We need an unmanned aircraft for long survey and patrol flights from places with no runway. It should lift off and land vertically on electric rotors, then cruise on a wing with a petrol engine. The customer flies the fleet itself and pays for every repair, so damaged pieces have to come off and be replaced in an ordinary workshop. Plan on 100 aircraft a year.

Take-off mass is capped at 35 kg. Payload and fuel together are 10 kg, and with a 3 kg sensor aboard it should stay up ten hours. Sensors come in boxes up to 180 x 110 x 140 mm, with M4 holes on a 50 mm grid, and want 12 V at up to 36 W. The customer's chargers serve 44.4 V packs, so stay with that. Losing one flight battery in hover must not bring the aircraft down. For gusts near the ground I want rotor thrust of at least 1.7 times the full weight.

Keep the span under 4.3 m and the length under 2.6 m. It travels in a van, so nothing may be longer than 2.2 m once it's taken apart. In flight it has to stand 3.8 g. On the ground it has to take a 1 m/s touchdown on rough grass at full mass. Between flights it stands in full sun for days. It must also stay in balance whatever mix of fuel and payload is aboard, because crews won't be shifting ballast in a field.

---

## What the brief fixes

Full weight is 35 × 9.81 = 343 N, or 86 N a rotor with four. At 3.8 g each wing half lifts up to 652 N. Cruise at 25 m/s with a lift-to-drag ratio of 11 takes 31 N, so 0.78 kW in the air and about 1.2 kW at the shaft. At an estimated 0.96 litres an hour, ten hours take 9.6 litres, so the tanks must hold 10, or 7.4 kg.

## Two ways of flying, one airframe

| Choice | Option | Result |
|---|---|---|
| Lift | Tilting rotors | The engine already cruises; pivots only add wear and repairs |
| | Four fixed rotors, 368 mm | A quarter of the disc area doubles hover power |
| | **Four fixed rotors, 736 mm** | 120 A in hover |
| Engine | In the nose, single tail boom | Exhaust and oil pass the sensor; the rotors still need arms |
| | **Behind the fuselage, twin booms** | The rotors' arms also carry the tail |
| Skins | Carbon and glass laminate | Lighter, but 2,400 skins a year each wait in a mould to cure |
| | **Formed ASA on plywood** | Quick to make; heavier |

The booms lie 652 mm off centre. Rotor tips clear the fuselage side by about 140 mm and, fore and aft, each other by 919 − 736 = 183 mm. The pusher turns between the booms, ahead of the stabiliser.

## Hover power

Each rotor needs 780 W ideally. At a figure of merit of 0.67 that is 1.16 kW, or 2.9 N m at 3,800 rpm. With electrical losses the four take 5.3 kW, which is 120 A at 44.4 V.

Two 7 Ah packs work in parallel, each behind a 175 A fuse, so one alone can carry hover. Two minutes of hover use about 180 of their 622 Wh.

| Axis | Needs | Has |
|---|---|---|
| Lift rotor, direct drive | 2.9 N m | 3 continuous, 6 peak |
| Pusher, climbing at 3 m/s | 2.8 kW | 5.5 N m × 785 rad/s = 4.3 kW |
| Elevator half, 35 m/s | 0.56 N m | 0.75, 2.2 peak |
| Aileron, 35 m/s | 0.43 N m | 0.75, 2.2 peak |
| Rudder, 35 m/s | 0.23 N m | 0.5, 1.5 peak |
| Throttle | 0.5 N m, estimated | 0.75, 2.2 peak |

Peak torque would give 86 × 6 / 2.9 = 178 N a rotor; the 5,200 rpm limit holds it to 86 × (5,200 / 3,800)² = 161 N. At the front hardpoint the larger figure bends the 25 x 23 boom tube with 178 × 0.40 = 71 N m, or 164 MPa.

## Wing and joints

The span is 3.9 m and the area about 0.93 m². At a lift coefficient of 1.4 it stalls near 21 m/s, so the rotors must carry weight until then.

The wings slide on two carbon joiner tubes. The main one is 30 x 25; its 33 mm sleeve ends where the wing is only about 39 mm deep, so it can hardly grow. Ignoring the relief from the wing's own mass, it sees 652 × 0.72 = 470 N m over 1,372 mm³, or 342 MPa. Beyond the sleeve the 20 x 16 spar is the weakest section: 177 N m over 464 mm³, or 381 MPa. I ask the tube supplier for at least 600 MPa in compression.

A flat tie across the fuselage holds both wings home, under a coin-slotted knob in each. An M6 and an M5 bolt hold each boom.

## Balance with any load

The sensor sits at x = 934 between two equal 5-litre tanks, so fuel and payload share one centre. The batteries in the nose offset the engine. I estimate the empty balance point at x = 1,048. Nine kilograms at 934 move it 9 × 114 / 35 = 29 mm forward, to 1,019. The rotors' middle is at 1,031.5, so it stays within 17 mm. In cruise it lies at 22 to 34% of the mean chord; a tail volume of 0.2 × 1.1 / (0.93 × 0.255) = 0.93 puts the neutral point behind 50%.

Joined pickups feed the carburettor and one filling valve, and let the tanks level out.

## Standing on grass

Two 5 mm bows make four splayed legs. At 2.4 g the rear feet take 64% of 824 N, 263 N each. At the shoulder that is 263 × 212 / 183 mm³ = 305 MPa, 0.6 of the yield of 7075-T6. I estimate that a 1 m/s touchdown reaches 2.4 g while the rotors carry the weight. Without their lift it is about 3.6 g, or 458 MPa, so they must hold it until all feet stand.

## Pieces and how they are made

| Pieces | Material | Process and what it asks |
|---|---|---|
| Fuselage, wing, boom and tail skins | ASA, 0.9 to 1.2 mm | Vacuum-formed and routed; open halves that leave the mould |
| Frames, floors, ribs | Plywood, 3 to 9 mm | Laser-cut; tenons set positions |
| Boom ribs | Plywood, 25 mm | Routed, drilled |
| Wing cores | Rigid foam | Routed; flutes open downward |
| Ailerons, elevators | Cedar | Routed solid |
| Rudders, fin covers, wells; wing tips | ASA; PETG | Printed |
| Hardpoints, latch bodies | 6061-T6 | Milled |
| Bushes, spigots, sockets | 6061-T6 | Turned |
| Motor plates and rings, servo covers, tie, horns, clamps | 6061-T6 | Laser-cut |
| Stabiliser pins, latch knobs | 7075-T6 | Turned |
| Legs | 7075-T6 | Laser-cut, bent at 25 mm inside radius |
| Shrouds, heat shield | 5052-H32 | Laser-cut; shrouds bent once |
| Tanks | HDPE | Rotomoulded |
| Boards | FR4 | Etched, placed |
| Tank and battery pads; soles | Foam; EPDM | Cut from sheet |

Motors, controllers, engine, propellers, servos, batteries, carbon tubes and connectors are bought.

## Wires past the fuel

The tanks lie between two sealed bulkheads, with drains in the belly. Leads cross through grommets filled with sealant. The power leads and the wing-root plugs lie above the tanks in the same bay, so a fuel leak there is the weak spot of this layout. The sensor and its 12 V plug sit between the tanks too. Leads and plugs must move into a sealed duct, and the sensor into a closed box on its tray, as the tanks leave through its bay. Both must be aired to the outside, and I have yet to find their room and mass. The tanks' vent opens 109 mm ahead of the belly window, so fuel that spills from it in flight can blow into this bay. The vent must open behind the window, and its hose's way there has yet to be worked out. Power runs from each pack through fuse and switch to a common board, then through plugs at wing root and pylon, so removing a wing needs no soldering. The radios sit over a metre from the ignition unit.

## Building and mending it

Frames and floors are joined with the boards already on their shelf and deck; the harness goes in and the shells close. Wings are stacked on their tubes and skinned; booms close round their leads. Legs, engine, wings, booms and tail follow, then lift propellers, tanks, batteries and hatches.

Batteries leave through the nose. The sensor drops out on its tray through the belly, and the tanks follow. Each motor and its controller come down on one plate with two screws, still on their leads.

## Check against the brief

- **Take-off mass and 10 kg useful load:** missed. The empty budget is 23.8 kg, but I estimate about 26 kg in ASA, foam and plywood. That leaves 9 kg. At least 1.1 kg must come off, plus whatever the duct, box, generator and its fuel add, first by carbon skins on wings and booms; how much they save is still open, and they wait in moulds.
- **Ten hours with 3 kg:** missed. Six kilograms of fuel are 8.1 litres, or 8.4 h at an estimated 0.96 l/h. At the budgeted mass full tanks would give 10.4 h. Shedding that mass makes room for 9.6 litres. The generator burns at least 0.39 kWh × 0.96 / 1.2 = 0.3 litres more, which all but fills the tanks, so the burn must be measured with it running.
- **Sensor box and grid:** met for boxes screwed down from above; 212 x 128 x 157 mm free over a 50 mm M4 grid, of which the closed box must leave 180 x 110 x 140. A plain belly hatch would hide the ground, so it has an open window of 100 x 100 mm. A sensor looks down through it and one of the tray's four 34 mm holes; a wider lens needs a tray cut for it, and the closed box a clear pane. The grid takes screws from above; boxes tapped in their base need plain holes and a way in from below, so I must ask the customer which they have.
- **12 V, 36 W:** missed over a full flight. The 3 A supply delivers it, but there is no generator. With 28 W for the avionics, a fifth of the charge kept back and a tenth lost in conversion, the packs last (0.8 × 622 − 180) × 0.9 / 64 = 4.5 h. An engine-driven generator must add at least (64 × 10 / 0.9 − 318) / 10 = 39 W; its mass, fuel and pull on the balance have to be worked out.
- **44.4 V:** met by both flight packs. The 6.6 V backup battery can't use those chargers: it must be charged aboard, or the customer asked to take a second charger.
- **One battery lost in hover:** met by calculation with a charged pack, 120 A against a 175 A fuse; to be tested at the end of a long flight, when about 34% is left.
- **Thrust:** met by calculation with charged packs; 4 × 161 / 343 = 1.88. At 140 rpm/V, 5,200 rpm takes 37 V plus losses, so thrust must also be measured at landing charge.
- **Span and length:** met; 3.90 m and 2.36 m.
- **Longest piece:** met; the fuselage with spinner, 1.93 m.
- **3.8 g:** to be tested by loading a wing.
- **1 m/s touchdown:** to be tested by dropping. The pusher's tip clears the ground by only 90 mm, and by less than 30 once the legs give at 2.4 g, so it must be stopped level before landing or the legs lengthened. Their bend radius is 5 thicknesses, where handbooks ask 6 or more of 7075-T6: they must be bent soft and then hardened, or bent wider, and the leg bends must be checked for cracks.
- **Full sun:** to be tested. Over 30 K a free fuselage shell would grow about 4 mm more than its frames, so the adhesive must yield.
- **Balance:** met by calculation for the aircraft as drawn, once the tanks are level; carbon skins, duct, box and generator call for a new sum. A fast fill can leave them uneven, so crews must wait. The valve must feed both tanks through equal hoses, whose tee and way past the vent hose have yet to be worked out, and a fast fill be tested.
- **Workshop repair:** met for bolted units; missed for bonded skins, wing tips and control surfaces, which must be cut off. They need joints that open, or a proven way to cut and rebond them.
- **100 a year:** the processes suit it; carbon skins would add 1,200 mouldings a year; not costed.

The duct, the sensor's closed box, the vent behind the window, the generator, the lighter skins, the equal filling hoses and the changes to legs and bonded joints are not in the model that follows. I can't release it before they are made and the tests passed.

design.py (build123d, millimetres) builds the pieces and their assembly, and ends with product, the parts list, where each made piece names the folder of its shop programs. Its other words: bodies: what moves as one, the first standing still; joins: how the copies of a body hold; joints: a tree, each at 0 in the pose drawn; loops: pins that close a linkage; cables: drawn only; order: each copy with the way it comes from, and how far; show: about six seconds of the product at work; carries: the load of its use; yearly: how many are made in a year; spec: the ratings, loads, sizes and flows of such a product; drives: what moves each axis; tools: tool points with their payload; balances: it walks, flies, swims or balances. Part 1 of 5:

FILE: design.py
"""Twin-boom hybrid VTOL aircraft: four electric lift rotors and a petrol pusher.

x runs aft from the nose, y to the right wing, z up from the floor. The long shells are drawn at their stations.
"""
import math
from bisect import bisect
from functools import cache

from build123d import *


# ---------------------------------------------------------------- stock
BOND, RIM = 0.1, 0.08  # glue line; half of it between two shells
SEAM = 0.5  # gap round a hatch or cover
PLY, THIN_PLY, THICK_PLY = 4, 3, 6
M3_HOLE, M4_HOLE, M5_HOLE, M6_HOLE = 3.4, 4.5, 5.5, 6.6
CLEARANCE, TAP_DRILL = {5: M5_HOLE, 6: M6_HOLE}, {5: 4.2, 6: 5}
LEAD_IN, SEAT_PLAY = 0.5, 0.04
NUT_D, NUT_FLANGE, NUT_HOLE = 4.5, (9, 1), 4.6  # flanged nut M3, bonded behind the plywood

# ---------------------------------------------------------------- fuselage
# station, half width, belly, crown, fullness above and below the widest line (2 is an ellipse)
HULL_ROWS = [(0, 0, 318, 318, 2.2, 2.2), (30, 32, 284, 351, 2.3, 2.3), (135, 83, 247, 419, 2.7, 2.7), (280, 120, 234, 475, 3.2, 3.3),
             (500, 137, 233, 508, 3.5, 3.8), (750, 142, 238, 517, 3.5, 4), (1000, 141, 246, 506, 3.5, 4), (1250, 128, 261, 480, 3.3, 3.8),
             (1480, 103, 284, 452, 3, 3.2), (1668, 78, 306, 431, 2.7, 2.7)]
HULL_WALL, HULL_DRAFT = 1.2, 1.2
PART_Z = 355  # the widest line; the hull is two formed shells that meet here
NOSE_X, TAIL_X = 135, 1668
HATCH = (1282, 1572, 116, 85, 25)  # from, to, half width in front and behind, corner radius
THUMB_NOTCH = (1520, 97, 24)  # middle and diameter, in the hatch's right edge
BELLY_HATCH, SERVICE_HATCH = (799, 1069, 113, 113, 25), (340, 477, 75, 75, 20)  # for the payload and the tanks; for the power gear
WINDOW_X, WINDOW = 1222, 40  # satellite antenna
CAP_SCREWS = (382, 270)  # heights of the nose cap's screws
CAP_PORT, TRAY_PORT = 8, 10  # ways for the key
ROOT_GAP = 0.8  # round the wing where it enters the shell

# ---------------------------------------------------------------- wing
WING_Z, SKIN, EDGE = 437, 0.9, 1.2  # chord plane, wall, half the trailing edge
ROOT_Y, TIP_Y, HALF_SPAN = 104, 1704, 1950
ROOT_EDGES, TIP_EDGES = (917, 1246), (1015, 1185)  # leading and trailing
# per cent of the chord: station, height above, depth below; the underside is flat from 20 on
WING_FOIL = [(0, 0, 0), (1.25, 2.7, 1.9), (5, 5.6, 3.3), (10, 7.8, 4), (20, 10.2, 4), (30, 11.2, 3.5), (40, 11.2, 3), (50, 10.5, 2.5),
             (60, 9.3, 2), (70, 7.6, 1.5), (80, 5.4, 1), (90, 2.8, 0.5), (100, 0, 0)]
# upturned tip: y, leading edge, trailing edge, rise, share of the wing's thickness
TIP_ROWS = [(TIP_Y, *TIP_EDGES, 0, 1), (1770, 1022, 1185, 1, 0.96), (1830, 1036, 1187, 11, 0.9), (1882, 1059, 1188, 26, 0.82),
            (1918, 1091, 1189, 40, 0.76), (1940, 1131, 1189, 50, 0.72), (HALF_SPAN, 1172, 1189, 55, 0.7)]
TIP_WALL, TIP_RIDGE = 1.2, (1885, 31)  # y and z where the hollow ends in a ridge
AILERON_YS, AILERON_HINGE, AILERON_THROW = (864, 1266, 1668), 0.77, 20  # the split in the middle
END_GAP, NOSE_GAP = 0.8, 0.6  # beside and before a control surface
LATCH_X, LATCH_YS, LATCH_W = 1058, (136, 214), 30
BOOM_Y = 652
BOOM_BOLTS = ((982, 6, 14, 11), (1149, 5, 12, 9))  # station, thread, bush, room for the head
DUCT_X, DUCT_Z, DUCT_D = 1098, 12, 22  # cable way through the ribs

# ---------------------------------------------------------------- booms
# station, half width, belly, crown, fullness above and below
BOOM_ROWS = [(464, 0, 331, 331, 2.2, 2.2), (490, 19, 320, 360, 2.3, 2.3), (560, 30, 319, 386, 2.4, 2.4), (700, 28, 334, 406, 2.4, 2.4),
             (900, 25, 355, 420, 2.4, 2.4), (1100, 25, 361, 426, 2.4, 2.4), (1300, 25, 356, 429, 2.4, 2.4), (1420, 25, 345, 431, 2.4, 2.3),
             (1500, 25, 342, 433, 2.4, 2.2), (1600, 24, 352, 435, 2.4, 2.3), (1720, 23, 367, 437, 2.4, 2.4), (1860, 22, 376, 439, 2.4, 2.4),
             (2000, 21, 379, 441, 2.4, 2.4), (2060, 19, 380, 440, 2.3, 2.3), (2110, 15, 385, 432, 2.2, 2.2), (2160, 7, 397, 417, 2, 2)]
BOOM_WALL, FIN_JOINT_X = 1.2, 2000  # the fin comes off here
PYLON_W, PYLON_R, PYLON_FOOT, PYLON_RAMP, PYLON_END = 45, 4, (905, 401), 35, 1220
PADS = ((572, 314), (1491, 336))  # station and underside of each motor pad
PAD_D, PAD_SKIRT, PAD_CONE = 88, 7, 26
EAR_W, EAR_R = 18, 50  # ears of the motor plate and its screws' radius

# ---------------------------------------------------------------- tail
# height, leading edge, trailing edge
FIN_ROWS = [(289, 2195, 2324), (293, 2154, 2323), (316, 2103, 2315), (349, 2068, 2302), (380, 2037, 2292), (412, 2027, 2285), (445, 2034, 2285),
            (525, 2072, 2303), (598, 2110, 2321), (660, 2147, 2339), (700, 2193, 2350), (716, 2239, 2355), (722, 2296, 2357)]
FIN_THICK, FIN_ROUND = 0.115, 22  # of the chord; height over which its ends round off
FIN_COVER = (2226, 577, 50, 54)  # middle, length, height
RUDDER_X, RUDDER_FOOT, RUDDER_TOP, RUDDER_THROW = 2254, 305, 554, 25
STAB_Z, STAB_EDGES = 520, (2093, 2248)
STAB_FOIL = [(0, 0, 0), (1.25, 2.2, 2.2), (5, 4.1, 4.1), (10, 5.6, 5.6), (20, 6.7, 6.6), (30, 7, 6.2), (40, 6.8, 5.8), (50, 6.2, 5.4),
             (60, 5.3, 5), (70, 4.2, 4.2), (80, 2.9, 2.9), (90, 1.5, 1.5), (100, 0, 0)]
ELEVATOR_X, ELEVATOR_Y, ELEVATOR_THROW = 2201, 566, 25  # the split in the middle

# ---------------------------------------------------------------- legs
BOWS = ((518, 231, -1), (1286, 260, 1))  # station, height of the top face, rake forward or aft
LEG_T, LEG_BEND, LEG_SPLAY, LEG_RAKE = 5, 25, 36, 8
LEG_TOP_W, LEG_FOOT_W, KNEE_Y, TOE_Y = 44, 35, 252, 278
LEG_BOLTS = [(x, y) for x in (-21, 21) for y in (-36, 36)]  # two rows, against the drag at the soles
LEG_SEAT = (62, 44, 56)  # the seat's width, and where it tapers to the leg's
SOLE_T, TOE_R = 2, 10
LEG_BUSH_D, LEG_BUSH_RISE, GEAR_PLATE_T = 12, 20, 9

# ---------------------------------------------------------------- propulsion
MOTOR_D, MOTOR_H, MOTOR_PLATE_T = 84, 30, 3
# radius, chord, blade angle, thickness
LIFT_BLADE = [(16, 26, 3, 9), (45, 27, 9, 8), (80, 50, 19, 7), (115, 72, 20, 7), (150, 78, 18, 6.5), (190, 68, 15, 5.5), (238, 47, 12, 4.5),
              (292, 29, 10, 3.5), (347, 23, 8, 2.5), (363, 19, 8, 2), (368, 10, 8, 1.5)]
PUSH_BLADE = [(18, 26, 50, 14), (55, 30, 42, 11), (100, 36, 36, 8), (150, 34, 32, 6), (210, 27, 29, 4.5), (265, 18, 27, 3), (282, 13, 26, 2.2), (286, 7, 26, 1.5)]
ROTORS = (("front left", 0, -1, 1, -47), ("front right", 0, 1, -1, 45), ("rear left", 1, -1, -1, 45), ("rear right", 1, 1, 1, -38))  # pad, side, hand, angle
LIFT_CONING = 14  # rise of the blade tips
LIFT_HUB, PUSH_HUB = (44, 11, 10, 23, 3.2), (46, 24, 10, 29, 5.2)  # diameter, height, pilot, bolt circle, holes
MOTOR_CIRCLE, CLAMP_T = 50, 3  # four M4 in the motor's base
THRUST_Z, PUSHER_X = 376, 1830
SPINNER_X, SPINNER_D, SPINNER_L = 1812, 100, 116
CYLINDER_X, CYLINDER_W, CYLINDER_REACH = 1733, 52, 116
ENGINE_BOLTS, BUFFER_D, BUFFER_H, ENGINE_SPACER, ENGINE_LUG = 70, 20, 15, 9, 5  # four M5 on a square
SHIELD_T, SHIELD_HALF, SHIELD_ZS = 1, 82, (294, 354)  # heat shield before the silencers
SILENCER = (1737, 61, -62, 96, 42, 52)  # middle (z from the crank), length, width, height
EXHAUST_X, EXHAUST_END = 1715, -160
SHROUD_T, SHROUD_Y, SHROUD_W = 1, 90, 52
THROTTLE_X, THROTTLE_Y, THROTTLE_Z, THROTTLE_THROW = 1735, -24, -36, 37.5

# ---------------------------------------------------------------- inside the fuselage
# The payload lies under the wing between two equal tanks. The aircraft balances at 34 per cent of the mean chord empty, and at 22 at 35 kg, with payload and fuel in any share.
BAY_X, TANK_OFFSET = 934, 213
FRAMES = {"nose": (NOSE_X - SEAM, THICK_PLY), "guide": (250, PLY), "battery": (329.5, THICK_PLY), "front leg": (480, THICK_PLY), "bay": (550, THICK_PLY), "tank": (617, THIN_PLY),
          "front tank": (672, PLY), "front wing": (792.5, THICK_PLY), "rear wing": (1069.5, THICK_PLY), "rear tank": (1192, PLY), "rear leg": (1248, THICK_PLY),
          "deck": (1318, THICK_PLY), "firewall": (TAIL_X - THICK_PLY, THICK_PLY)}  # station, thickness
GEAR_TENONS = ((-30, 22), (30, 22))
# frame before, frame behind, underside, thickness, half width, tenons (middle, width)
FLOORS = {"service": ("battery", "front leg", 257, THICK_PLY, 78, ((-62, 20), (62, 20))),
          "front gear": ("front leg", "bay", BOWS[0][1] + LEG_BUSH_RISE, GEAR_PLATE_T, 52, GEAR_TENONS),
          "shelf": ("battery", "tank", 440, PLY, 66, ((-45, 24), (45, 24))),
          "rear gear": ("rear leg", "deck", BOWS[1][1] + LEG_BUSH_RISE, GEAR_PLATE_T, 52, GEAR_TENONS)}
TENON_PLAY, FRAME_RIM, LONGERON_W = 0.25, 22, 12
BATTERY, BATTERY_Z, BATTERY_Y, BATTERY_PLAY = (191, 55, 76), 291, 29, 1.5  # size, underside, middle, room beside and above
CAP_PIN_Y = 69
TRAY_Z, TRAY_HALF, TRAY_PITCH, LEDGE_HALF = 255, 64, 50, 58  # the payload tray's underside
VIEW_HALF, VIEW_R = 50, 12  # the sensor's window in the belly hatch, under the tray's four large holes
TRAY_SCREWS = [(BAY_X + x, y) for x in (-125, 125) for y in (-42, 42)]
SERVICE_Z, SERVICE_SCREWS = FLOORS["service"][2] - PLY, [(x, y) for x in (352, 465) for y in (-58, 58)]
BELLY_BOWS, SERVICE_BOWS, HATCH_BOWS = (846, 1016), (362, 451), (1294, 1540)
TANK, TANK_Z, TANK_R, TANK_WALL = (194, 216, 140), 341, 32, 2.5  # 5 litres each
FOAM_PAD, PAD_FITTED, END_PAD_Y, TOP_PAD_Y, FLOOR_PAD_Y = (16, 48, 6), 4, 50, 50, 30
BUNG_D, BARB_Z, BARB_L, BARB_PITCH, BUNG_ARCH = 24, 10, 12, 8, (24, 432)  # the cradles' arch for bung and hoses: half width and top
STOP_HALF, STOP_TOP, STOP_TENONS = 56, 324, ((-30, 36), (30, 36))
ROOT_FOOT = 423  # lower edge of the root plates
DECK_Z, SILL_Z = PART_Z - PLY / 2, 400
DECK_XS, DECK_HALF, DECK_LAP = (1332, 1656), 60, (4, 14)  # the deck, and how far it lies on its rim at the ends and sides
DECK_SCREWS = [(x, y) for x in (1345, 1531) for y in (-53, 53)]
MAGNETS = [(x, side * y) for x, y in ((1410, 90), (1554, 45)) for side in (-1, 1)]  # 200 and more from the compass
PITOT_X, VENT, VENT_D = 438, (775, 24), 6.5  # pitot mast and the tanks' vent in the belly
DRAINS = [(627, 0, 10), (683, 0, 10), (1083, 0, 10), (1224, -30, 10), (1224, 30, 10), (1331, 0, 8)]  # x, y, diameter: they drain and air each compartment of the fuel bay, and the rear bay
FUEL_VALVE, FILLER_D = (690, 445), 12  # station and height, in the right flank: it fills and drains both tanks
FEED_DROP = (1276, -46)  # the feed hose comes down through the sill here
WELL_DEPTH = 14
POWER_BOARD, POWER_BOARD_X, STANDOFF = (128, 100, 2), 548, 10
CARRIER, CARRIER_X, DAMPER = (104, 76, 1.6), 1390, (10, 12, 4.5)  # the damper's diameter, height and threads
BOARD_MARGIN, AUTOPILOT = 5, (38, 38, 22)
# wire pads and headers of the power board, in its own x and y
POWER_PADS = {f"{side} {way} {pole}": (x, hand * y) for way, y in (("in", 7), ("out", 29)) for side, hand in (("left", 1), ("right", -1)) for pole, x in (("plus", -51), ("minus", -30))}
POWER_HEADERS = {"rails": (50, 0), "payload": (50, 18), "ignition": (50, -18), "left regulator": (-38, 43), "right regulator": (-38, -43)}
# the middle of each header of the carrier board
HEADERS = {"rails": (-44, 0), "left wing": (-22, -31), "right wing": (-22, 31), "airspeed": (-34, -17), "satellite": (-34, 17), "left switch": (-28, -6), "right switch": (-28, 6),
           "radio": (34, -20), "receiver": (34, 20), "backup": (26, 0), "ignition": (26, 31), "throttle": (10, -31)}
# Station and height in the right flank. The arming switch is reached from before the nose, 290 from the nearest rotor; the ignition switch from behind the wing.
SWITCHES, SWITCH_WELL = {"arming": (205, 380), "ignition": (1500, 379)}, (25, 14)  # diameter and depth of the well that guards each
# bought units with two lugs: length, width, height
UNITS = {"Fuse": (46, 24, 20), "Power switch": (52, 36, 20), "Servo regulator": (45, 24, 16), "Radio": (57, 30, 13), "Receiver": (45, 25, 12), "Backup battery": (70, 38, 20),
         "Ignition unit": (62, 40, 22), "Ignition supply": (40, 24, 12), "Airspeed sensor": (26, 18, 12)}
ANTENNAS, ANTENNA_Y = {"Radio antenna": (12, 100, 0.5), "Receiver antenna": (12, 50, 0.5)}, 115
UNIT_LUG, UNIT_LUG_T = 9, 2

# ---------------------------------------------------------------- inside the wing
JOINERS, SLEEVE_END = ((1014, 8.5, 30, 25, 33), (1130, 9, 16, 13, 18)), 726  # station, height, outside, bore, outside of its sleeve
SPAR_X, SPAR_Z, SPAR_D, SPAR_BORE, SPAR_YS = 1062, 6, 20, 16, (220, 1724)
RIBS = [(ROOT_Y, THICK_PLY), (216, PLY), (SPAR_YS[0], PLY), (SLEEVE_END, THICK_PLY), (858, PLY), (1670, THIN_PLY), (TIP_Y - THIN_PLY, THIN_PLY)]
BOOM_RIB_T, SLEEVE_PLAY, SPAR_TENON = 25, 0.2, 4
SKIN_YS = (ROOT_Y, SLEEVE_END + THICK_PLY / 2, TIP_Y)  # each skin is butted on a rib, as the router is too short for it
# Fluted cores: from, to, and at these two ends the stations of the webs that stand free and of the rear edge. More webs flank the tubes.
CORES = {"inner": (sum(RIBS[2]), BOOM_Y - BOOM_RIB_T / 2, [(963, 976), (1178, 1172), (1210, 1198)]),
         "middle": (sum(RIBS[3]), RIBS[4][0], [(1003, 1007), (1118, 1116), (1160, 1156), (1194, 1188)]),
         "outer": (sum(RIBS[4]), RIBS[5][0], [(1007, 1035), (1106, 1101), (1135, 1125)])}
CORE_LINING, CORE_WEB, CORE_NOSE, FLUTE_R = 2.5, 3, 8, 5
BUSH_ZS = ((-16, -8.5, 12.4), (-9, -2, 11))  # foot, flange and top of each boom bush
WIDE_WASHERS, BUSH_FLANGE_T = {6: (18, 6.4, 1.6), 5: (15, 5.3, 1)}, 2  # outside, bore, thickness
LATCH_ZS, LATCH_WALL, LATCH_END = (14, 22, 31.5), 2, 220  # underside, floor, rim
TIE_W, TIE_T, KNOB_Y, KNOB_D, KNOB_H, KNOB_SLOT, KNOB_WASHER = 20, 3, 197, 24, 8, (2.5, 2), 0.5
# Power plugs: two 8 mm contacts in 9.5 sleeves, 23 apart, with twelve 1.5 mm pins between them
PLUG, PLUG_L, SOCKET_L, PLUG_NOSE, PLUG_BOOT = (36, 24), 26, 18, (33, 21, 8), (27, 20, 5)
SMALL_PLUG_D, SMALL_PLUG_L, SMALL_SOCKET_L, SMALL_NOSE = 12, 12, 22, (8, 6)
PYLON_PLUG_Z = -7.5

# ---------------------------------------------------------------- servos and hinges
SERVO, SERVO_AXIS, SERVO_ARM = (35.5, 32, 15), 7.5, 20
SERVO_LUGS = ((10, -35.5), (23, 3.5))
COVER_MID, COVER, COVER_T = (9, -16), (48, 74), 1.5
COVER_SCREWS = [(x, y) for x in (-7, 25) for y in (-47, 15)]
BALL_Y, BALL_W, ROD_END_L, ROD_GRIP = 9, 6, 21, 8
PUSHROD, THROTTLE_ROD = 56, 116  # between the balls
HORN_T, HORN_DROP, HORN_TANG = 2.5, 12.5, (8, 21, 5)  # the tang's start, end and depth
HINGE_D, HINGE_LEGS, HINGE_INSET = 3, (20, 16), 85
RUDDER_SERVO, RUDDER_HINGES = (30, 10, 34), (345, 490)
RUDDER_ARM, SERVO_SLIDE = 12, 18  # the servo slides forward so far, and comes out through the fin's cover

# ---------------------------------------------------------------- inside the booms and the tail
TUBE_D, TUBE_BORE, TUBE_START, TUBE_SLOPE, TUBE_L = 25, 23, (528, 359), 2.2, 1465
# station, thickness, holes for cables and cooling air (y, z, diameter)
FORMERS = [(530, PLY, []), (610, PLY, [(0, 337, 20)]), (800, PLY, [(-16, 387, 10), (16, 387, 10)]), (1300, PLY, [(-14, 406, 11), (14, 406, 11)]),
           (1449, PLY, [(0, 364, 27)]), (1529, PLY, [(0, 367, 10)]), (1750, PLY, [(0, 381, 10)]), (FIN_JOINT_X - THICK_PLY, THICK_PLY, [(0, 390, SMALL_PLUG_D + 0.3)])]
# Strips behind the shells' seams, at the crown (1) or the belly (-1): side, from, to
STRIPS = {"Front spine": (1, 534, 925), "Rear spine": (1, 1226, 1994), "Front keel": (-1, 620, 965), "Middle keel": (-1, 1165, 1449), "Rear keel": (-1, 1533, 1950)}
STRIP_DEPTH, AIR_INLETS, AIR_INLET = 7, (675, 1390), (80, 3)  # middle of each controller's air inlet in the belly; its length and depth
RING_T, RING_BORE = 6, 76
CONTROLLER, CONTROLLER_FINS, CONTROLLER_SCREW_X, CONTROLLER_THREAD = (56, 26, 24), 7, 21, 7
HARDPOINT, HARDPOINT_STEM, HARDPOINT_TOP = (18, 29), 20, 48
PYLON_DECK_Z, PYLON_DECK_XS = 416, (945, 1214)
SPIGOT_D, SPIGOT_L, SPIGOT_TAIL, SPIGOT_COLLAR, FIN_SOCKET_D = 18, 50, 40, 8, 24
FIN_LOCK, FIN_LOCK_TURN = 32, 30  # along the spigot; from straight down
FIN_LOCK_SEAT, FIN_LOCK_HEAD, STAB_LOCK_SEAT, STAB_LOCK_HEAD, STAB_SOCKET_DEPTH = 11, 7.5, 6.2, 6, 27
STAB_SPAR_X, STAB_SPAR_D, STAB_SPAR_BORE, STAB_SPAR_Y = 2116, 12, 10, 604
STAB_PLUG_X, STAB_DOWEL_X, STAB_DOWEL = 2150, 2182, (5, 40)
STUB_D, STUB_L, STUB_COLLAR, STUB_FLANGE, STAB_SOCKET, STAB_LOCK_Y = 8, 24, 12, (26, 2), (14, 30), 620
STAB_RIB_YS, STAB_BAY_RIB_Y, STAB_END_RIB_Y = (-380, -190, 0, 190, 380), ELEVATOR_Y + 2, 628
STAB_STRIP_W, STAB_STRIP_LAP = 13, 7  # from the leading edge
COVER_POSTS, COVER_POST_D, COVER_SEAT = ((-20, -18), (-20, 18)), 8, 3.5


# ================================================================ shapes that many pieces share
LOW = (Align.CENTER, Align.CENTER, Align.MIN)
HIGH = (Align.CENTER, Align.CENTER, Align.MAX)


def steps(a, b, count):
    return [a + (b - a) * k / (count - 1) for k in range(count)]


def fair(xs, ys):
    """The curve that a batten takes through the points, as a function."""
    gaps = [b - a for a, b in zip(xs, xs[1:])]
    rates = [(b - a) / h for a, b, h in zip(ys, ys[1:], gaps)]
    lean, load = [0.0], [0.0]
    for k in range(1, len(gaps)):
        pivot = 2 * (gaps[k - 1] + gaps[k]) - gaps[k - 1] * lean[-1]
        load.append((6 * (rates[k] - rates[k - 1]) - gaps[k - 1] * load[-1]) / pivot)
        lean.append(gaps[k] / pivot)
    bend = [0.0] * len(xs)
    for k in range(len(gaps) - 1, 0, -1):
        bend[k] = load[k] - lean[k] * bend[k + 1]

    def value(x):
        k = min(max(bisect(xs, x) - 1, 0), len(gaps) - 1)
        t = (x - xs[k]) / gaps[k]
        return ys[k] * (1 - t) + ys[k + 1] * t + gaps[k] ** 2 / 6 * (((1 - t) ** 3 - 1 + t) * bend[k] + (t ** 3 - t) * bend[k + 1])
    return value


def faired(rows, pace=lambda v: v):
    """All columns of a table as one smooth function of the first."""
    columns = [fair([pace(r[0]) for r in rows], [r[k] for r in rows]) for k in range(1, len(rows[0]))]
    return lambda v: [column(pace(v)) for column in columns]


def solve(f, a, b):
    """Where f changes its sign between a and b."""
    rising = f(b) > f(a)
    for _ in range(26):
        a, b = (a, (a + b) / 2) if (f((a + b) / 2) > 0) == rising else ((a + b) / 2, b)
    return (a + b) / 2


def loop(*runs):
    """A closed outline: each run of points is a spline, and straight lines join the runs."""
    edges = []
    for run, following in zip(runs, runs[1:] + runs[:1]):
        if len(run) > 1:
            edges.append(Edge.make_spline([Vector(p) for p in run], parameters=list(range(len(run)))))
        if math.dist(run[-1], following[0]) > 1e-6:
            edges.append(Edge.make_line(run[-1], following[0]))
    return Wire(edges)


def block(xs, ys, zs):
    """A box between two values on each axis."""
    low = [min(v) for v in (xs, ys, zs)]
    return Solid.make_box(*(max(v) - a for v, a in zip((xs, ys, zs), low)), Plane(origin=low))


def rod(d, start, end):
    """A cylinder from one point to another."""
    way = Vector(end) - Vector(start)
    return Solid.make_cylinder(d / 2, way.length, Plane(origin=start, z_dir=way))


def drilled(d, start, end):
    """A hole that ends in the drill's point."""
    return rod(d, start, end) + Solid.make_cone(d / 2, 0, 0.3 * d, Plane(origin=end, z_dir=Vector(end) - Vector(start)))


def prism(face, start, end):
    """A face swept straight between two offsets."""
    return Solid.extrude(face.moved(Location(start)), Vector(end) - Vector(start))


def mirrored(part):
    with BuildPart() as other:
        add(part.mirror(Plane.XZ))
    return other.part


def pod(rows, widest=None, draft=0):
    """A streamlined body, as point(station, angle from +y over the top, depth under the surface) -> (y, z)."""
    row = faired(rows, lambda x: math.sqrt(max(x - rows[0][0], 1e-6)))

    def outside(x, angle):
        half, belly, crown, above, below = row(x)
        mid = widest(x) if widest else (belly + crown) / 2
        c, s = math.cos(math.radians(angle)), math.sin(math.radians(angle))
        n, high = (above, crown - mid) if s > 0 else (below, mid - belly)
        r = (abs(c) ** n + abs(s) ** n) ** (-1 / n)
        return (half - math.tan(math.radians(draft)) * high * abs(s) * r) * c * r, mid + high * s * r

    def point(x, angle, depth=0):
        at = x
        for _ in range(4 if depth else 0):
            (y0, z0), (y1, z1) = outside(at, angle - 0.1), outside(at, angle + 0.1)
            run = math.hypot(y1 - y0, z1 - z0)
            ny, nz = (z1 - z0) / run, (y0 - y1) / run
            (y, z), (y2, z2) = outside(at, angle), outside(at + 0.02, angle)
            slope = ((y2 - y) * ny + (z2 - z) * nz) / 0.02
            inward = depth / math.hypot(1, slope)
            at = x - slope * inward
        return (y - ny * inward, z - nz * inward) if depth else outside(x, angle)
    return point


hull = pod(HULL_ROWS, lambda x: PART_Z - (PART_Z - HULL_ROWS[0][2]) * max(1 - x / NOSE_X, 0) ** 2, HULL_DRAFT)
boom = pod(BOOM_ROWS)


def arch(body, x, start, end, depth=0, count=25):
    """Points on a pod's section between two angles."""
    return [(x, *body(x, a, depth)) for a in steps(start, end, count)]


def stations(tip, start, end, count):
    """Stations that lie closer together toward a pod's tip."""
    return [tip + u * u for u in steps(math.sqrt(start - tip), math.sqrt(end - tip), count)]


def half_width(body, x, z, depth):
    return body(x, solve(lambda a: body(x, a, depth)[1] - z, -90, 90), depth)[0]


def height(body, x, y, side, depth=0):
    """Of a pod's upper (1) or lower (-1) surface."""
    return body(x, solve(lambda a: body(x, a, depth)[0] - abs(y), 0, 90 * side), depth)[1]


def foil(table, edges, side, depth=0, start=0, end=None, count=25):
    """Points (x, z) on an aerofoil's upper (1) or lower (-1) surface, at a depth under it."""
    chord, row = edges[1] - edges[0], faired(table, math.sqrt)
    surface = lambda u: (edges[0] + chord * u * u, chord * row(100 * u * u)[side < 0] / 100 + EDGE * u * u)
    share = lambda x: math.sqrt(min(max((x - edges[0]) / chord, 0), 1))
    points = []
    for u in steps(share(start), share(end or edges[1] - max(depth, 0)), count):
        (x, z), (x1, z1) = surface(u), surface(u + 1e-5)
        run = math.hypot(x1 - x, z1 - z)
        points.append((x + depth * (z1 - z) / run, side * (z - depth * (x1 - x) / run)) if u else (x + depth, 0))
    return points


def foil_height(table, edges, x, side):
    return foil(table, edges, side, start=x, count=2)[0][1]


def wing_edges(y):
    return [a + (b - a) * (abs(y) - ROOT_Y) / (TIP_Y - ROOT_Y) for a, b in zip(ROOT_EDGES, TIP_EDGES)]


def at_y(points, y):
    return [(x, y, z) for x, z in points]


def skin(table, side, ends):
    """The upper or lower skin of a straight panel between two sections (y, edges)."""
    def section(y, edges):
        outer, inner = (at_y([(x, side * max(side * z, RIM)) for x, z in foil(table, edges, side, depth, end=edges[1] - SKIN)], y) for depth in (0, SKIN))
        return loop(outer, [(edges[1] - SKIN / 3, y, side * EDGE / 2)], [(edges[1] - SKIN / 3, y, side * RIM)], [(inner[-1][0], y, side * RIM)], inner[::-1])
    (y0, near), (y1, far) = ends
    if near == far:
        return Solid.extrude(Face(section(y0, near)), (0, y1 - y0, 0))
    return Solid.make_loft([section(y0 + (y1 - y0) * t, [a + (b - a) * t for a, b in zip(near, far)]) for t in steps(0, 1, 4)])


def hinge_section(table, edges, x):
    """Where a control surface is hinged at x: height of its axis, radius of its nose, and its chord."""
    top, bottom = foil_height(table, edges, x, 1), foil_height(table, edges, x, -1)
    return (top + bottom) / 2, (top - bottom) / 2 * 0.985, math.hypot(edges[1] - x, (top + bottom) / 2)


def shroud(radius):
    """How far before the hinge a skin ends, so that the round nose turns under it."""
    return math.sqrt(radius ** 2 - (radius - SKIN) ** 2) + NOSE_GAP


def flank(radius, chord):
    """The angle between a control surface's middle plane and its flanks."""
    return math.degrees(math.asin(radius / math.hypot(chord, EDGE)) - math.atan2(EDGE, chord))


def wedge(y, radius, chord):
    """Section of a control surface about its hinge: a round nose and two flat flanks."""
    tilt = math.radians(flank(radius, chord))
    x, z = radius * math.sin(tilt), radius * math.cos(tilt)
    corners = [(x, y, -z), (chord, y, -EDGE), (chord, y, EDGE), (x, y, z)]
    return Wire([Edge.make_three_point_arc(corners[-1], (-radius, y, 0), corners[0]), *(Edge.make_line(a, b) for a, b in zip(corners, corners[1:]))])


# ================================================================ fuselage skin
def hull_skin(side, start, end):
    """The upper (1) or lower (-1) wall of the fuselage between two stations."""
    def section(x):
        outer, inner = ([(x, y, PART_Z + side * max(side * (z - PART_Z), RIM)) for _, y, z in arch(hull, x, 0, 180 * side, depth)] for depth in (0, HULL_WALL))
        return loop(outer, inner[::-1])
    return Solid.make_loft([section(x) for x in stations(0, start, end, 6 + int((end - start) / 200))])


def hatch_plan(hatch, inset=0):
    front, back, wide, narrow, corner = hatch
    with BuildSketch() as plan:
        Polygon((front + inset, inset - wide), (back - inset, inset - narrow), (back - inset, narrow - inset), (front + inset, wide - inset), align=None)
        fillet(plan.vertices(), max(corner - inset, 3))
    return plan.face()


def window_plan():
    with BuildSketch() as plan:
        with Locations((WINDOW_X, 0)):
            RectangleRounded(WINDOW, WINDOW, 2)
    return plan.face()


def root_opening():
    """The wing's section with its clearance, in the plane y = 0."""
    upper, lower = ([(x, 0, z + WING_Z) for x, z in foil(WING_FOIL, ROOT_EDGES, side, -ROOT_GAP, end=ROOT_EDGES[1] - 1)] for side in (1, -1))
    around = upper[:0:-1] + lower
    nose = Edge.make_spline([Vector(p) for p in around], parameters=list(range(len(around))))
    return Face(Wire([nose, Edge.make_three_point_arc(lower[-1], (upper[-1][0] + EDGE + ROOT_GAP, 0, WING_Z), upper[-1])]))


def on_flank(x, z):
    """A place on the fuselage's right flank; its z points out."""
    angle = solve(lambda a: hull(x, a)[1] - z, -90, 90)
    point = lambda dx, turn: Vector(x + dx, *hull(x + dx, angle + turn))
    along = point(1, 0) - point(-1, 0)
    return Plane(origin=point(0, 0), x_dir=along, z_dir=(point(0, 1) - point(0, -1)).cross(along)).location


def flank_holes():
    """Start, end and diameter of the holes for the fuel valve and the switches' wells"""
    holes = [(FUEL_VALVE, FILLER_D + BOND), *((spot, SWITCH_WELL[0]) for spot in SWITCHES.values())]
    return [(*((on_flank(*spot) * Pos(0, 0, out)).position for out in (1, -6)), d) for spot, d in holes]


@cache
def make_upper_shell():
    with BuildPart() as shell:
        add(hull_skin(1, NOSE_X, TAIL_X))
        add([prism(plan, (0, 0, PART_Z + 10), (0, 0, 600)) for plan in (hatch_plan(HATCH), window_plan())], mode=Mode.SUBTRACT)
        add(prism(root_opening(), (0, -200, 0), (0, 200, 0)), mode=Mode.SUBTRACT)
        add([rod(d, start, end) for start, end, d in flank_holes()], mode=Mode.SUBTRACT)
    return shell.part


def belly_holes():
    """x, y and diameter of the leg bushes, the tanks' vent and the drains"""
    return [(station + x, y, LEG_BUSH_D + 1) for station, _, _ in BOWS for x, y in LEG_BOLTS] + [(*VENT, VENT_D), *DRAINS]


@cache
def make_lower_shell():
    with BuildPart() as shell:
        add(hull_skin(-1, NOSE_X, TAIL_X))
        add([prism(hatch_plan(hatch), (0, 0, 200), (0, 0, PART_Z - 10)) for hatch in (BELLY_HATCH, SERVICE_HATCH)], mode=Mode.SUBTRACT)
        add([rod(d, (x, y, 200), (x, y, PART_Z - 10)) for x, y, d in belly_holes()], mode=Mode.SUBTRACT)
    return shell.part


def top_hatch_plan(inset):
    with BuildSketch() as plan:
        add(upward(hatch_plan(HATCH, inset)))
        add(disc(*THUMB_NOTCH), mode=Mode.SUBTRACT)
    return plan.face()


def hatch_skin(hatch, side, plan):
    with BuildPart() as lid:
        add(hull_skin(side, hatch[0] - 10, hatch[1] + 10))
        add(prism(plan, (0, 0, 200), (0, 0, 600)), mode=Mode.INTERSECT)
    return lid.part


def hatch_rim():
    """The plane in which the top hatch's sides end."""
    front, back, wide, narrow, corner = HATCH
    widths = ((x, wide - SEAM + (narrow - wide) * (x - front) / (back - front)) for x in (front + corner, back - corner))
    start, end = (Vector(x, 0, height(hull, x, y, 1)) for x, y in widths)
    return Plane(origin=start, x_dir=end - start, z_dir=(end - start).cross(Vector(0, 1, 0)))


HATCH_AT = Location((0, 0, 0), hatch_rim().location.orientation)


@cache
def make_top_hatch():
    """Drawn with its rim level."""
    with BuildPart() as lid:
        add(HATCH_AT.inverse() * hatch_skin(HATCH, 1, top_hatch_plan(SEAM)))
        split(bisect_by=Plane(HATCH_AT.inverse() * hatch_rim().location))
    return lid.part


HATCH_PORTS = {BELLY_HATCH: [(x, y, TRAY_PORT) for x, y in TRAY_SCREWS], SERVICE_HATCH: [*((x, y, TRAY_PORT) for x, y in SERVICE_SCREWS), (PITOT_X, 0, LEG_BUSH_D + 1)]}


def belly_lid(hatch):
    with BuildPart() as lid:
        add(hatch_skin(hatch, -1, hatch_plan(hatch, SEAM)))
        add([rod(d, (x, y, 200), (x, y, 300)) for x, y, d in HATCH_PORTS[hatch]], mode=Mode.SUBTRACT)
    return lid.part


@cache
def make_belly_hatch():
    with BuildPart() as lid:
        add(belly_lid(BELLY_HATCH))
        add(prism(window((BAY_X - VIEW_HALF, BAY_X + VIEW_HALF), (-VIEW_HALF, VIEW_HALF), VIEW_R), (0, 0, 200), (0, 0, 300)), mode=Mode.SUBTRACT)
    return lid.part


@cache
def make_service_hatch():
    return belly_lid(SERVICE_HATCH)


def nose(depth, end):
    return Solid.make_loft([loop(arch(hull, x, 0, 180, depth, 21), arch(hull, x, 180, 360, depth, 21)) for x in stations(depth, depth + 0.15, end, 16)])


@cache
def make_nose_cap():
    with BuildPart() as cap:
        add(nose(0, NOSE_X - SEAM - BOND))
        add(nose(HULL_WALL, NOSE_X + 2), mode=Mode.SUBTRACT)
        add([rod(CAP_PORT, (0, 0, z), (NOSE_X - 10, 0, z)) for z in CAP_SCREWS], mode=Mode.SUBTRACT)
    return cap.part


# ================================================================ wing skin; z from the chord plane, the right wing
def aileron_hinge(y):
    """The hinge's point at y, and the nose's radius and the chord there."""
    lead, trail = wing_edges(y)
    x = lead + AILERON_HINGE * (trail - lead)
    z, radius, chord = hinge_section(WING_FOIL, (lead, trail), x)
    return Vector(x, y, z), radius, chord


def cutout(ends):
    """Plan of a control surface's bay, from (x, y) at each end of the skin's edge."""
    with BuildSketch() as plan:
        Polygon(ends[0], (ends[0][0] + 120, ends[0][1]), (ends[1][0] + 120, ends[1][1]), ends[1], align=None)
        fillet(plan.vertices(), 1.6)
    return plan.face()


def aileron_bay():
    return cutout([(aileron_hinge(y)[0].X - shroud(aileron_hinge(y)[1]), y) for y in (AILERON_YS[0] - 1, AILERON_YS[-1] + 1)])


def latch_plan():
    with BuildSketch() as plan:
        with Locations((LATCH_X, sum(LATCH_YS) / 2)):
            RectangleRounded(LATCH_W, LATCH_YS[1] - LATCH_YS[0], 2)
    return plan.face()


def plug_plan(x, y, play=BOND / 2):
    return window((x - PLUG[0] / 2 - play, x + PLUG[0] / 2 + play), (y - PLUG[1] / 2 - play, y + PLUG[1] / 2 + play), 3 + play)


def wing_plans(side, hand, outer):
    """What is routed out of the upper (1) or lower (-1) skin of the left (-1) or right (1) wing."""
    plans = [aileron_bay()] if outer else [latch_plan()] if side > 0 else [plug_plan(DUCT_X, BOOM_Y, SEAM)]
    plans = [plan.mirror(Plane.XZ) for plan in plans] if hand < 0 else plans
    return plans + [servo_window(link) for link in linkages() if outer and side < 0 and link["panel"] == hand]


def wing_holes(side, hand, outer):
    if outer:
        return []
    if side > 0:
        return [(x, hand * BOOM_Y, bore + 0.5) for x, _, _, bore in BOOM_BOLTS]
    return [(x, hand * BOOM_Y, WIDE_WASHERS[thread][0] + 1) for x, thread, _, _ in BOOM_BOLTS]


def wing_skin(side, hand, outer):
    with BuildPart() as panel:
        add(skin(WING_FOIL, side, [(hand * y, wing_edges(y)) for y in (SKIN_YS[outer] + BOND, SKIN_YS[outer + 1] - BOND)]))
        add([prism(plan, (0, 0, -60), (0, 0, 60)) for plan in wing_plans(side, hand, outer)] + [rod(d, (x, y, -60), (x, y, 60)) for x, y, d in wing_holes(side, hand, outer)], mode=Mode.SUBTRACT)
    return panel.part


@cache
def make_left_inner_upper_skin():
    return wing_skin(1, -1, False)


@cache
def make_right_inner_upper_skin():
    return wing_skin(1, 1, False)


@cache
def make_left_inner_lower_skin():
    return wing_skin(-1, -1, False)


@cache
def make_right_inner_lower_skin():
    return wing_skin(-1, 1, False)


@cache
def make_left_outer_upper_skin():
    return wing_skin(1, -1, True)


@cache
def make_right_outer_upper_skin():
    return wing_skin(1, 1, True)


@cache
def make_left_outer_lower_skin():
    return wing_skin(-1, -1, True)


@cache
def make_right_outer_lower_skin():
    return wing_skin(-1, 1, True)


def tip_section(y, depth):
    lead, trail, rise, share = faired(TIP_ROWS, lambda v: -math.sqrt(HALF_SPAN + 2 - v))(y)
    end = lead + 0.82 * (trail - lead) if depth else None
    thin = [(s, above * share, below * share) for s, above, below in WING_FOIL]
    upper, lower = ([(x, y, z + rise) for x, z in foil(thin, (lead, trail), side, depth, end=end, count=17)] for side in (1, -1))
    return loop(upper[:0:-1] + lower)


@cache
def make_right_tip():
    """A piece of its own, as the formed skins end in a plane"""
    with BuildPart() as tip:
        add(Solid.make_loft([tip_section(HALF_SPAN + 2 - u * u, 0) for u in steps(math.sqrt(HALF_SPAN + 2 - TIP_Y), math.sqrt(2), 15)]))
        (y, z), run = TIP_RIDGE, HALF_SPAN - TIP_Y
        gable = Face(loop([(0, y, z)], [(0, y - run, z + 0.8 * run)], [(0, y - run, z - 0.8 * run)]))
        hollow = Solid.make_loft([tip_section(at, TIP_WALL) for at in steps(TIP_Y - 1, y + 3, 7)])
        add(hollow & Solid.extrude(gable, (TAIL_X, 0, 0)), mode=Mode.SUBTRACT)
        add(block((SPAR_X - 14, SPAR_X + 14), (TIP_Y, SPAR_YS[1]), (-5.6, 17.6)))  # socket of the spar
        add(rod(SPAR_D + 0.4, (SPAR_X, TIP_Y, SPAR_Z), (SPAR_X, SPAR_YS[1], SPAR_Z)), mode=Mode.SUBTRACT)
    return tip.part


@cache
def make_left_tip():
    return mirrored(make_right_tip())


# ================================================================ boom and fin skin; y from the boom's middle plane, the half at +y
def boom_body(start, end, depth, skirt):
    """Half the boom between two stations, with a skirt that runs past the parting."""
    def section(x):
        points = arch(boom, x, -90, 90, depth, 25)
        return loop(points, [(x, -skirt, points[-1][2])], [(x, -skirt, points[0][2])])
    return Solid.make_loft([section(x) for x in stations(BOOM_ROWS[0][0] + depth, start, end, 8 + int((end - start) / 45))])


def pad_bodies(x, z, depth, drop):
    """A motor pad: a skirt and a cone, and the fairing of the plate's ears."""
    r = PAD_D / 2 - depth
    with BuildPart() as pad:
        with BuildSketch(Plane.XZ):
            shoulder = PAD_SKIRT - 0.4 * depth
            Polygon((0, -drop), (r, -drop), (r, shoulder), (r - PAD_CONE - 2, shoulder + PAD_CONE + 2), (0, shoulder + PAD_CONE + 2), align=None)
        revolve(axis=Axis.Z)
        with BuildSketch(Plane.XY.offset(-drop)):
            SlotCenterToCenter(2 * EAR_R, EAR_W - 2 * depth)
        extrude(amount=drop + 30)
    return Pos(x, 0, z) * pad.part


def pylon_body(depth, top):
    (x, z), ramp = PYLON_FOOT, math.radians(PYLON_RAMP)
    x, z = x + depth * math.tan(ramp / 2), z - depth - 6
    back, lean = PYLON_END - depth, math.tan(math.radians(3))
    with BuildPart() as pylon:
        with BuildSketch(Plane.XZ):
            Polygon((x - 6 / math.tan(ramp), z), (back + (WING_Z - z) * lean, z), (back - (top - WING_Z) * lean, top), (x + (top - z - 6) / math.tan(ramp), top), align=None)
        extrude(amount=PYLON_W / 2 - depth, both=True, taper=3)
        fillet([e for e in pylon.edges() if abs(e.center().Y) > PYLON_W / 2 - depth - 0.1 and z + 5 < e.center().Z < top - 5], PYLON_R - depth)
    return pylon.part


def boom_mould(depth, skirt, drop, end):
    """The half boom with its pads and pylon, as one solid at a depth under its surface."""
    with BuildPart() as body:
        add(boom_body(BOOM_ROWS[0][0] + depth + 0.2, end, depth, skirt))
        add([pad_bodies(x, z, depth, drop) for x, z in PADS])
        add(pylon_body(depth, WING_Z + drop))
    return body.part


def boom_trims():
    """Side profiles that are routed off: the wing's seat on the pylon, the mouths of the pads, and the air inlets."""
    edges = wing_edges(BOOM_Y - PYLON_W / 2)
    seat = [(x, 0, z + WING_Z) for x, z in foil(WING_FOIL, edges, -1, -SEAM, start=edges[0] + 4, count=14)]
    (x0, _, z0), (x1, _, z1) = seat[0], seat[-1]
    mouths = [loop(*[[(x + a * (EAR_R + EAR_W / 2 + 3), 0, z - b)] for a, b in ((-1, 0), (1, 0), (1, 20), (-1, 20))]) for x, z in PADS]
    (long, deep), belly = AIR_INLET, lambda x, rise: (x, 0, boom(x, -90)[1] + rise)
    inlets = [loop(*[[belly(x + u * long, rise)] for u, rise in ((-0.5, -1), (-0.3, deep), (0.3, deep), (0.5, -1), (0.5, -15), (-0.5, -15))]) for x in AIR_INLETS]
    return [Face(w) for w in (loop(seat, [(x1, 0, z1 + 30)], [(x0 - 20, 0, z1 + 30)], [(x0 - 20, 0, z0 + 11)]), *mouths, *inlets)]


@cache
def make_right_boom_shell():
    with BuildPart() as shell:
        add(boom_mould(0, 2, 2, FIN_JOINT_X))
        add(boom_mould(BOOM_WALL, 3, 4, FIN_JOINT_X + 2), mode=Mode.SUBTRACT)
        add(block((0, 3000), (-100, RIM), (0, 1000)), mode=Mode.SUBTRACT)
        add([prism(plan, (0, -60, 0), (0, 60, 0)) for plan in boom_trims()], mode=Mode.SUBTRACT)
    return shell.part


@cache
def make_left_boom_shell():
    return mirrored(make_right_boom_shell())


FIN_MID, FIN_HALF = (FIN_ROWS[0][0] + FIN_ROWS[-1][0]) / 2, (FIN_ROWS[-1][0] - FIN_ROWS[0][0]) / 2


def fin_turn(z):
    return math.asin(max(min((z - FIN_MID) / FIN_HALF, 1), -1))


fin_row = faired(FIN_ROWS, fin_turn)


def fin_point(z, share, depth=0):
    """(x, y, z) on the fin's surface at a share of the chord: NACA four-digit thickness over a blunt edge."""
    lead, trail = fin_row(z)
    end = min((FIN_HALF - abs(z - FIN_MID)) / FIN_ROUND, 1)
    thick = 5 * FIN_THICK * (trail - lead) * math.sqrt(max(1 - (1 - end) ** 2, 0))
    naca = 0.2969 * share ** 0.5 - 0.126 * share - 0.3516 * share ** 2 + 0.2843 * share ** 3 - 0.1036 * share ** 4
    blunt = (EDGE - depth) * math.tanh(5 * share ** 0.5)
    return lead + depth + (trail - lead - 2 * depth) * share, thick * naca + blunt, FIN_MID + (z - FIN_MID) * (1 - 0.75 * depth / FIN_HALF)


def fin_half_width(x, z):
    lead, trail = fin_row(z)
    return fin_point(z, min(max((x - lead) / (trail - lead), 0), 1))[1]


def fin_heights(count):
    return [FIN_MID + FIN_HALF * math.sin(t) for t in steps(-1.52, 1.52, count)]


def fin_body(depth, skirt):
    def section(z):
        points = [fin_point(z, u * u, depth) for u in steps(0, 1, 19)]
        return loop(points, [(points[-1][0], -skirt, points[0][2])], [(points[0][0], -skirt, points[0][2])])
    return Solid.make_loft([section(z) for z in fin_heights(41)])


def fin_mould(depth, skirt, start):
    with BuildPart() as body:
        add(fin_body(depth, skirt))
        add(boom_body(start, BOOM_ROWS[-1][0] - depth, depth, skirt + 0.5))
    return body.part


def rudder_radius(z):
    return fin_half_width(RUDDER_X, z) * 0.99


def fin_plans(inner):
    """Side profiles that are routed out of a fin shell: the rudder's bay and, inboard, the servo's window."""
    x, z, long, high = FIN_COVER
    with BuildSketch(Plane.XZ) as plans:
        with Locations((RUDDER_X - shroud(rudder_radius(RUDDER_TOP)), RUDDER_TOP + END_GAP)):
            RectangleRounded(120, RUDDER_TOP - RUDDER_FOOT + 2 * END_GAP, 1.6, align=(Align.MIN, Align.MAX))
        if inner:
            with Locations((x, z)):
                RectangleRounded(long, high, 2)
    return plans.sketch.faces()


def fin_holes(inner):
    """Start, end and diameter: inboard for the stabiliser's pins and plug, outboard for the lock screw"""
    if inner:
        return [((x, 17, STAB_Z), (x, 4, STAB_Z), d + 1) for x, d in ((STAB_SPAR_X, STUB_COLLAR), (STAB_PLUG_X, SMALL_PLUG_D), (STAB_DOWEL_X, STAB_DOWEL[0]))]
    return [(*(tuple((fin_lock(1) * Pos(0, 0, r)).position) for r in (36, 22)), 8)]


def fin_shell(inner):
    with BuildPart() as shell:
        add(fin_mould(0, 2, FIN_JOINT_X + SEAM))
        add(fin_mould(SKIN, 3, FIN_JOINT_X - 2), mode=Mode.SUBTRACT)
        add(block((0, 3000), (-100, RIM), (0, 1000)), mode=Mode.SUBTRACT)
        add([prism(plan, (0, -60, 0), (0, 60, 0)) for plan in fin_plans(inner)], mode=Mode.SUBTRACT)
        add([rod(d, start, end) for start, end, d in fin_holes(inner)], mode=Mode.SUBTRACT)
    return shell.part


@cache
def make_left_fin_inner_shell():
    return fin_shell(True)


@cache
def make_right_fin_outer_shell():
    return fin_shell(False)


@cache
def make_right_fin_inner_shell():
    return mirrored(make_left_fin_inner_shell())


@cache
def make_left_fin_outer_shell():
    return mirrored(make_right_fin_outer_shell())


# ================================================================ stabiliser skin; z from its chord plane
ELEVATOR_Z, ELEVATOR_R, ELEVATOR_CHORD = hinge_section(STAB_FOIL, STAB_EDGES, ELEVATOR_X)

def stab_plans(side):
    """What is routed out of the upper (1) or lower (-1) skin: the ends, which follow the fins, the elevators' bay and the servo windows."""
    edge = [(x, BOOM_Y - SEAM - max(fin_half_width(x, STAB_Z + side * dz) for dz in (0, 11)), 0) for x in steps(STAB_EDGES[0] - 4, STAB_EDGES[1] + 4, 9)]
    end = Face(loop(edge, [(edge[-1][0], BOOM_Y + 20, 0)], [(edge[0][0], BOOM_Y + 20, 0)]))
    bay = cutout([(ELEVATOR_X - shroud(ELEVATOR_R), hand * (ELEVATOR_Y + 1)) for hand in (-1, 1)])
    return [end, end.mirror(Plane.XZ), bay] + [servo_window(link) for link in linkages() if side < 0 and link["panel"] == 0]


def stab_holes(side):
    return [(STAB_SPAR_X, hand * STAB_LOCK_Y, 6.5) for hand in (-1, 1) if side < 0]


def stab_skin(side):
    with BuildPart() as panel:
        add(skin(STAB_FOIL, side, [(hand * BOOM_Y, STAB_EDGES) for hand in (-1, 1)]))
        add([prism(plan, (0, 0, -60), (0, 0, 60)) for plan in stab_plans(side)] + [rod(d, (x, y, -60), (x, y, 60)) for x, y, d in stab_holes(side)], mode=Mode.SUBTRACT)
    return panel.part


@cache
def make_stabiliser_upper_skin():
    return stab_skin(1)


@cache
def make_stabiliser_lower_skin():
    return stab_skin(-1)


# ================================================================ fuselage frames and floors
def section_face(body, station, thick, depth):
    """A pod's section at a depth under its surface, small enough for both faces of a frame; x is the aircraft's y."""
    mid = body(station, 0)[1]
    point = lambda a: (*min((body(x, a, depth) for x in (station, station + thick)), key=lambda p: math.hypot(p[0], p[1] - mid)), 0)
    return Face(loop([point(a) for a in steps(0, 180, 21)], [point(a) for a in steps(180, 360, 21)]))


def upward(face):
    return face if face.normal_at().Z > 0 else -face


def window(xs, ys, corner=0):
    """A rectangle between two values on each axis, with rounded corners."""
    with BuildSketch() as pane:
        with Locations((sum(xs) / 2, sum(ys) / 2)):
            size = abs(xs[1] - xs[0]), abs(ys[1] - ys[0])
            RectangleRounded(*size, corner) if corner else Rectangle(*size)
    return pane.face()


def disc(x, y, d):
    return Face(Wire.make_circle(d / 2, Plane(origin=(x, y, 0))))


def rounded(corner, *points):
    with BuildSketch() as pane:
        Polygon(*points, align=None)
        fillet(pane.vertices(), corner)
    return pane.face()


def plate(outline, thick, cuts=(), extras=(), within=None):
    """A flat piece on z = 0: its outline, what is added to it, the zone that it keeps to, and its cut-outs."""
    with BuildPart() as piece:
        with BuildSketch():
            add([upward(face) for face in (outline, *extras)])
            if within:
                add(upward(within), mode=Mode.INTERSECT)
            for face in cuts:
                add(upward(face), mode=Mode.SUBTRACT)
        extrude(amount=thick, dir=(0, 0, 1))
    return piece.part


def hull_side(x, z):
    return half_width(hull, x, z, HULL_WALL + 1.5 * BOND)


def longeron_edge(x):
    return hull(x, 0, HULL_WALL + BOND + 0.05)[0]


def behind(name):
    return sum(FRAMES[name])


def frame(name, cuts=(), within=None, notched=True, gap=BOND):
    x, thick = FRAMES[name]
    inner = min(longeron_edge(x), longeron_edge(x + thick)) - LONGERON_W - BOND
    notches = [window((side * inner, side * 200), (PART_Z - PLY / 2 - BOND, PART_Z + PLY / 2 + BOND)) for side in (-1, 1) if notched]
    mortises = [window((y - (w + TENON_PLAY) / 2, y + (w + TENON_PLAY) / 2), (z - TENON_PLAY / 2, z + t + TENON_PLAY / 2))
                for before, after, z, t, _, tenons in FLOORS.values() if name in (before, after) for y, w in tenons]
    return plate(section_face(hull, max(x, NOSE_X), thick, HULL_WALL + gap), thick, [*notches, *mortises, *cuts], within=within)


def opening(name, zs):
    return (upward(section_face(hull, *FRAMES[name], FRAME_RIM + 4)) & window((-200, 200), zs)).faces()[0]


BATTERY_HALF = BATTERY_Y + BATTERY[1] / 2 + BATTERY_PLAY


def battery_window():
    return window((-BATTERY_HALF, BATTERY_HALF), (BATTERY_Z - PLY - BOND, BATTERY_Z + BATTERY[2] + BATTERY_PLAY))


@cache
def make_nose_frame():
    """Its front edge touches the shells, and glue fills the wedge behind it."""
    return frame("nose", [battery_window(), *(disc(0, z, 8 + BOND) for z in CAP_SCREWS), *(disc(side * CAP_PIN_Y, PART_Z, 4.2) for side in (-1, 1))], notched=False, gap=0)


@cache
def make_cap_ring():
    """Bonded in the nose cap; its middle keeps the batteries home."""
    holes = [*(disc(0, z, M4_HOLE) for z in CAP_SCREWS), *(disc(side * (CAP_PIN_Y), PART_Z, 4 + BOND / 2) for side in (-1, 1))]
    return plate(section_face(hull, NOSE_X - SEAM - THICK_PLY, THICK_PLY, HULL_WALL + BOND), THICK_PLY, holes + [disc(side * BATTERY_Y, BATTERY_Z + BATTERY[2] / 2, 40) for side in (-1, 1)])


@cache
def make_guide_frame():
    return frame("guide", [battery_window(), window((-62, 62), (383, 440), 24), window((-40, 40), (252, 275), 10), *(window((side * 68, side * 92), (292, 345), 10) for side in (-1, 1))])


@cache
def make_battery_frame():
    sockets = [Pos(side * BATTERY_Y, BATTERY_Z + BATTERY[2] / 2) * Rot(0, 0, 90) * plug_plan(0, 0) for side in (-1, 1)]
    lightening = [window((-42, 42), (250, 277), 8), *(window((side * 56, side * 104), (280, 350), 16) for side in (-1, 1)), opening("battery", (365, 430)), window((-62, 62), (452, 472), 9)]
    return frame("battery", [*sockets, *lightening, window((-30.1, 30.1), (BATTERY_Z - PLY - TENON_PLAY / 2, BATTERY_Z + TENON_PLAY / 2))])


@cache
def make_front_leg_frame():
    return frame("front leg", [opening("front leg", (278, 600))])


@cache
def make_bay_frame():
    return frame("bay", [opening("bay", (278, 600))])


GROMMET_SIZES = {"Grommet": (8, 5.4), "Split grommet": (24, 5.4), "Harness grommet": (18, 14)}  # hole and bore; a plug cap with its lead passes the largest hole
SIGNAL_Y, POWER_Y, FRONT_LANE_Z, REAR_LANE_Z, FEED_Z = 14, 44, 416, 446, TANK_Z + TANK[2] / 2 + BARB_Z
# kind, y and z of the grommets in the fuel bay's two walls and in the firewall
GROMMETS = {"tank": [("Harness grommet", side * y, FRONT_LANE_Z) for y in (SIGNAL_Y, POWER_Y) for side in (-1, 1)],
            "rear leg": [("Grommet", FEED_DROP[1], FEED_Z), *(("Harness grommet", side * SIGNAL_Y, REAR_LANE_Z) for side in (-1, 1))],
            "firewall": [("Grommet", 8, 322), ("Grommet", 0, 416), *(("Split grommet", side * 54, THRUST_Z) for side in (-1, 1))]}


def grommet_holes(name):
    return [disc(y, z, GROMMET_SIZES[kind][0]) for kind, y, z in GROMMETS[name]]


@cache
def make_tank_frame():
    """The fuel bay's front wall: sealed to the shells, it keeps petrol and vapour from the power gear."""
    return frame("tank", grommet_holes("tank"))


TANK_FLOOR, TANK_TOP = (TANK_Z + side * (TANK[2] / 2 + PAD_FITTED) for side in (-1, 1))
PAYLOAD_SOCKET = (-88, 436)


def cradle(name, more=()):
    """A ring through which a tank slides on its pads; bung and hoses pass under its arch, and the cables above."""
    x, half = FRAMES[name][0], TANK[1] / 2 + PAD_FITTED
    cuts = [window((-half, half), (TANK_FLOOR, TANK_TOP), TANK_R + PAD_FITTED), window((-BUNG_ARCH[0], BUNG_ARCH[0]), (TANK_Z, BUNG_ARCH[1]), 8),
            window((-72, 72), (BUNG_ARCH[1] + 8, height(hull, x, 60, 1) - 12), 12), *more]
    cuts += [window((side * (ROOT_Y - SEAM - PLY - BOND), side * 200), (ROOT_FOOT - BOND, 600)) for side in (-1, 1) if x > BAY_X]
    cuts += [window((-LEDGE_HALF - BOND, LEDGE_HALF + BOND), (TRAY_Z + THICK_PLY, TANK_Z))] if "wing" in name else []
    return frame(name, cuts)


@cache
def make_front_tank_cradle():
    return cradle("front tank")


@cache
def make_front_cradle():
    return cradle("front wing", [disc(*PAYLOAD_SOCKET, SMALL_PLUG_D + BOND)])


@cache
def make_rear_cradle():
    return cradle("rear wing")


@cache
def make_rear_tank_cradle():
    return cradle("rear tank")


@cache
def make_rear_leg_frame():
    """The fuel bay's rear wall, sealed like the front one."""
    return frame("rear leg", grommet_holes("rear leg"))


@cache
def make_deck_frame():
    return frame("deck", [opening("deck", (308, 600))], window((-200, 200), (0, SILL_Z)))


ENGINE_FEET = [(a * ENGINE_BOLTS / 2, b * ENGINE_BOLTS / 2) for a in (-1, 1) for b in (-1, 1)]
ROD_HOLE = (THROTTLE_Y - BALL_W / 2, 323, 16)


@cache
def make_firewall():
    return frame("firewall", [*(disc(y, THRUST_Z + z, M5_HOLE) for y, z in ENGINE_FEET), disc(*ROD_HOLE), *grommet_holes("firewall")], notched=False)


@cache
def make_heat_shield():
    """Bright sheet, with air on both sides, between the silencers and the firewall, the shell and the lower buffers."""
    holes = [*(disc(y, THRUST_Z + z, M5_HOLE) for y, z in ENGINE_FEET if z < 0), disc(*ROD_HOLE[:2], 22), disc(*GROMMETS["firewall"][0][1:], 12)]
    return plate(window((-SHIELD_HALF, SHIELD_HALF), SHIELD_ZS, 12), SHIELD_T, holes)
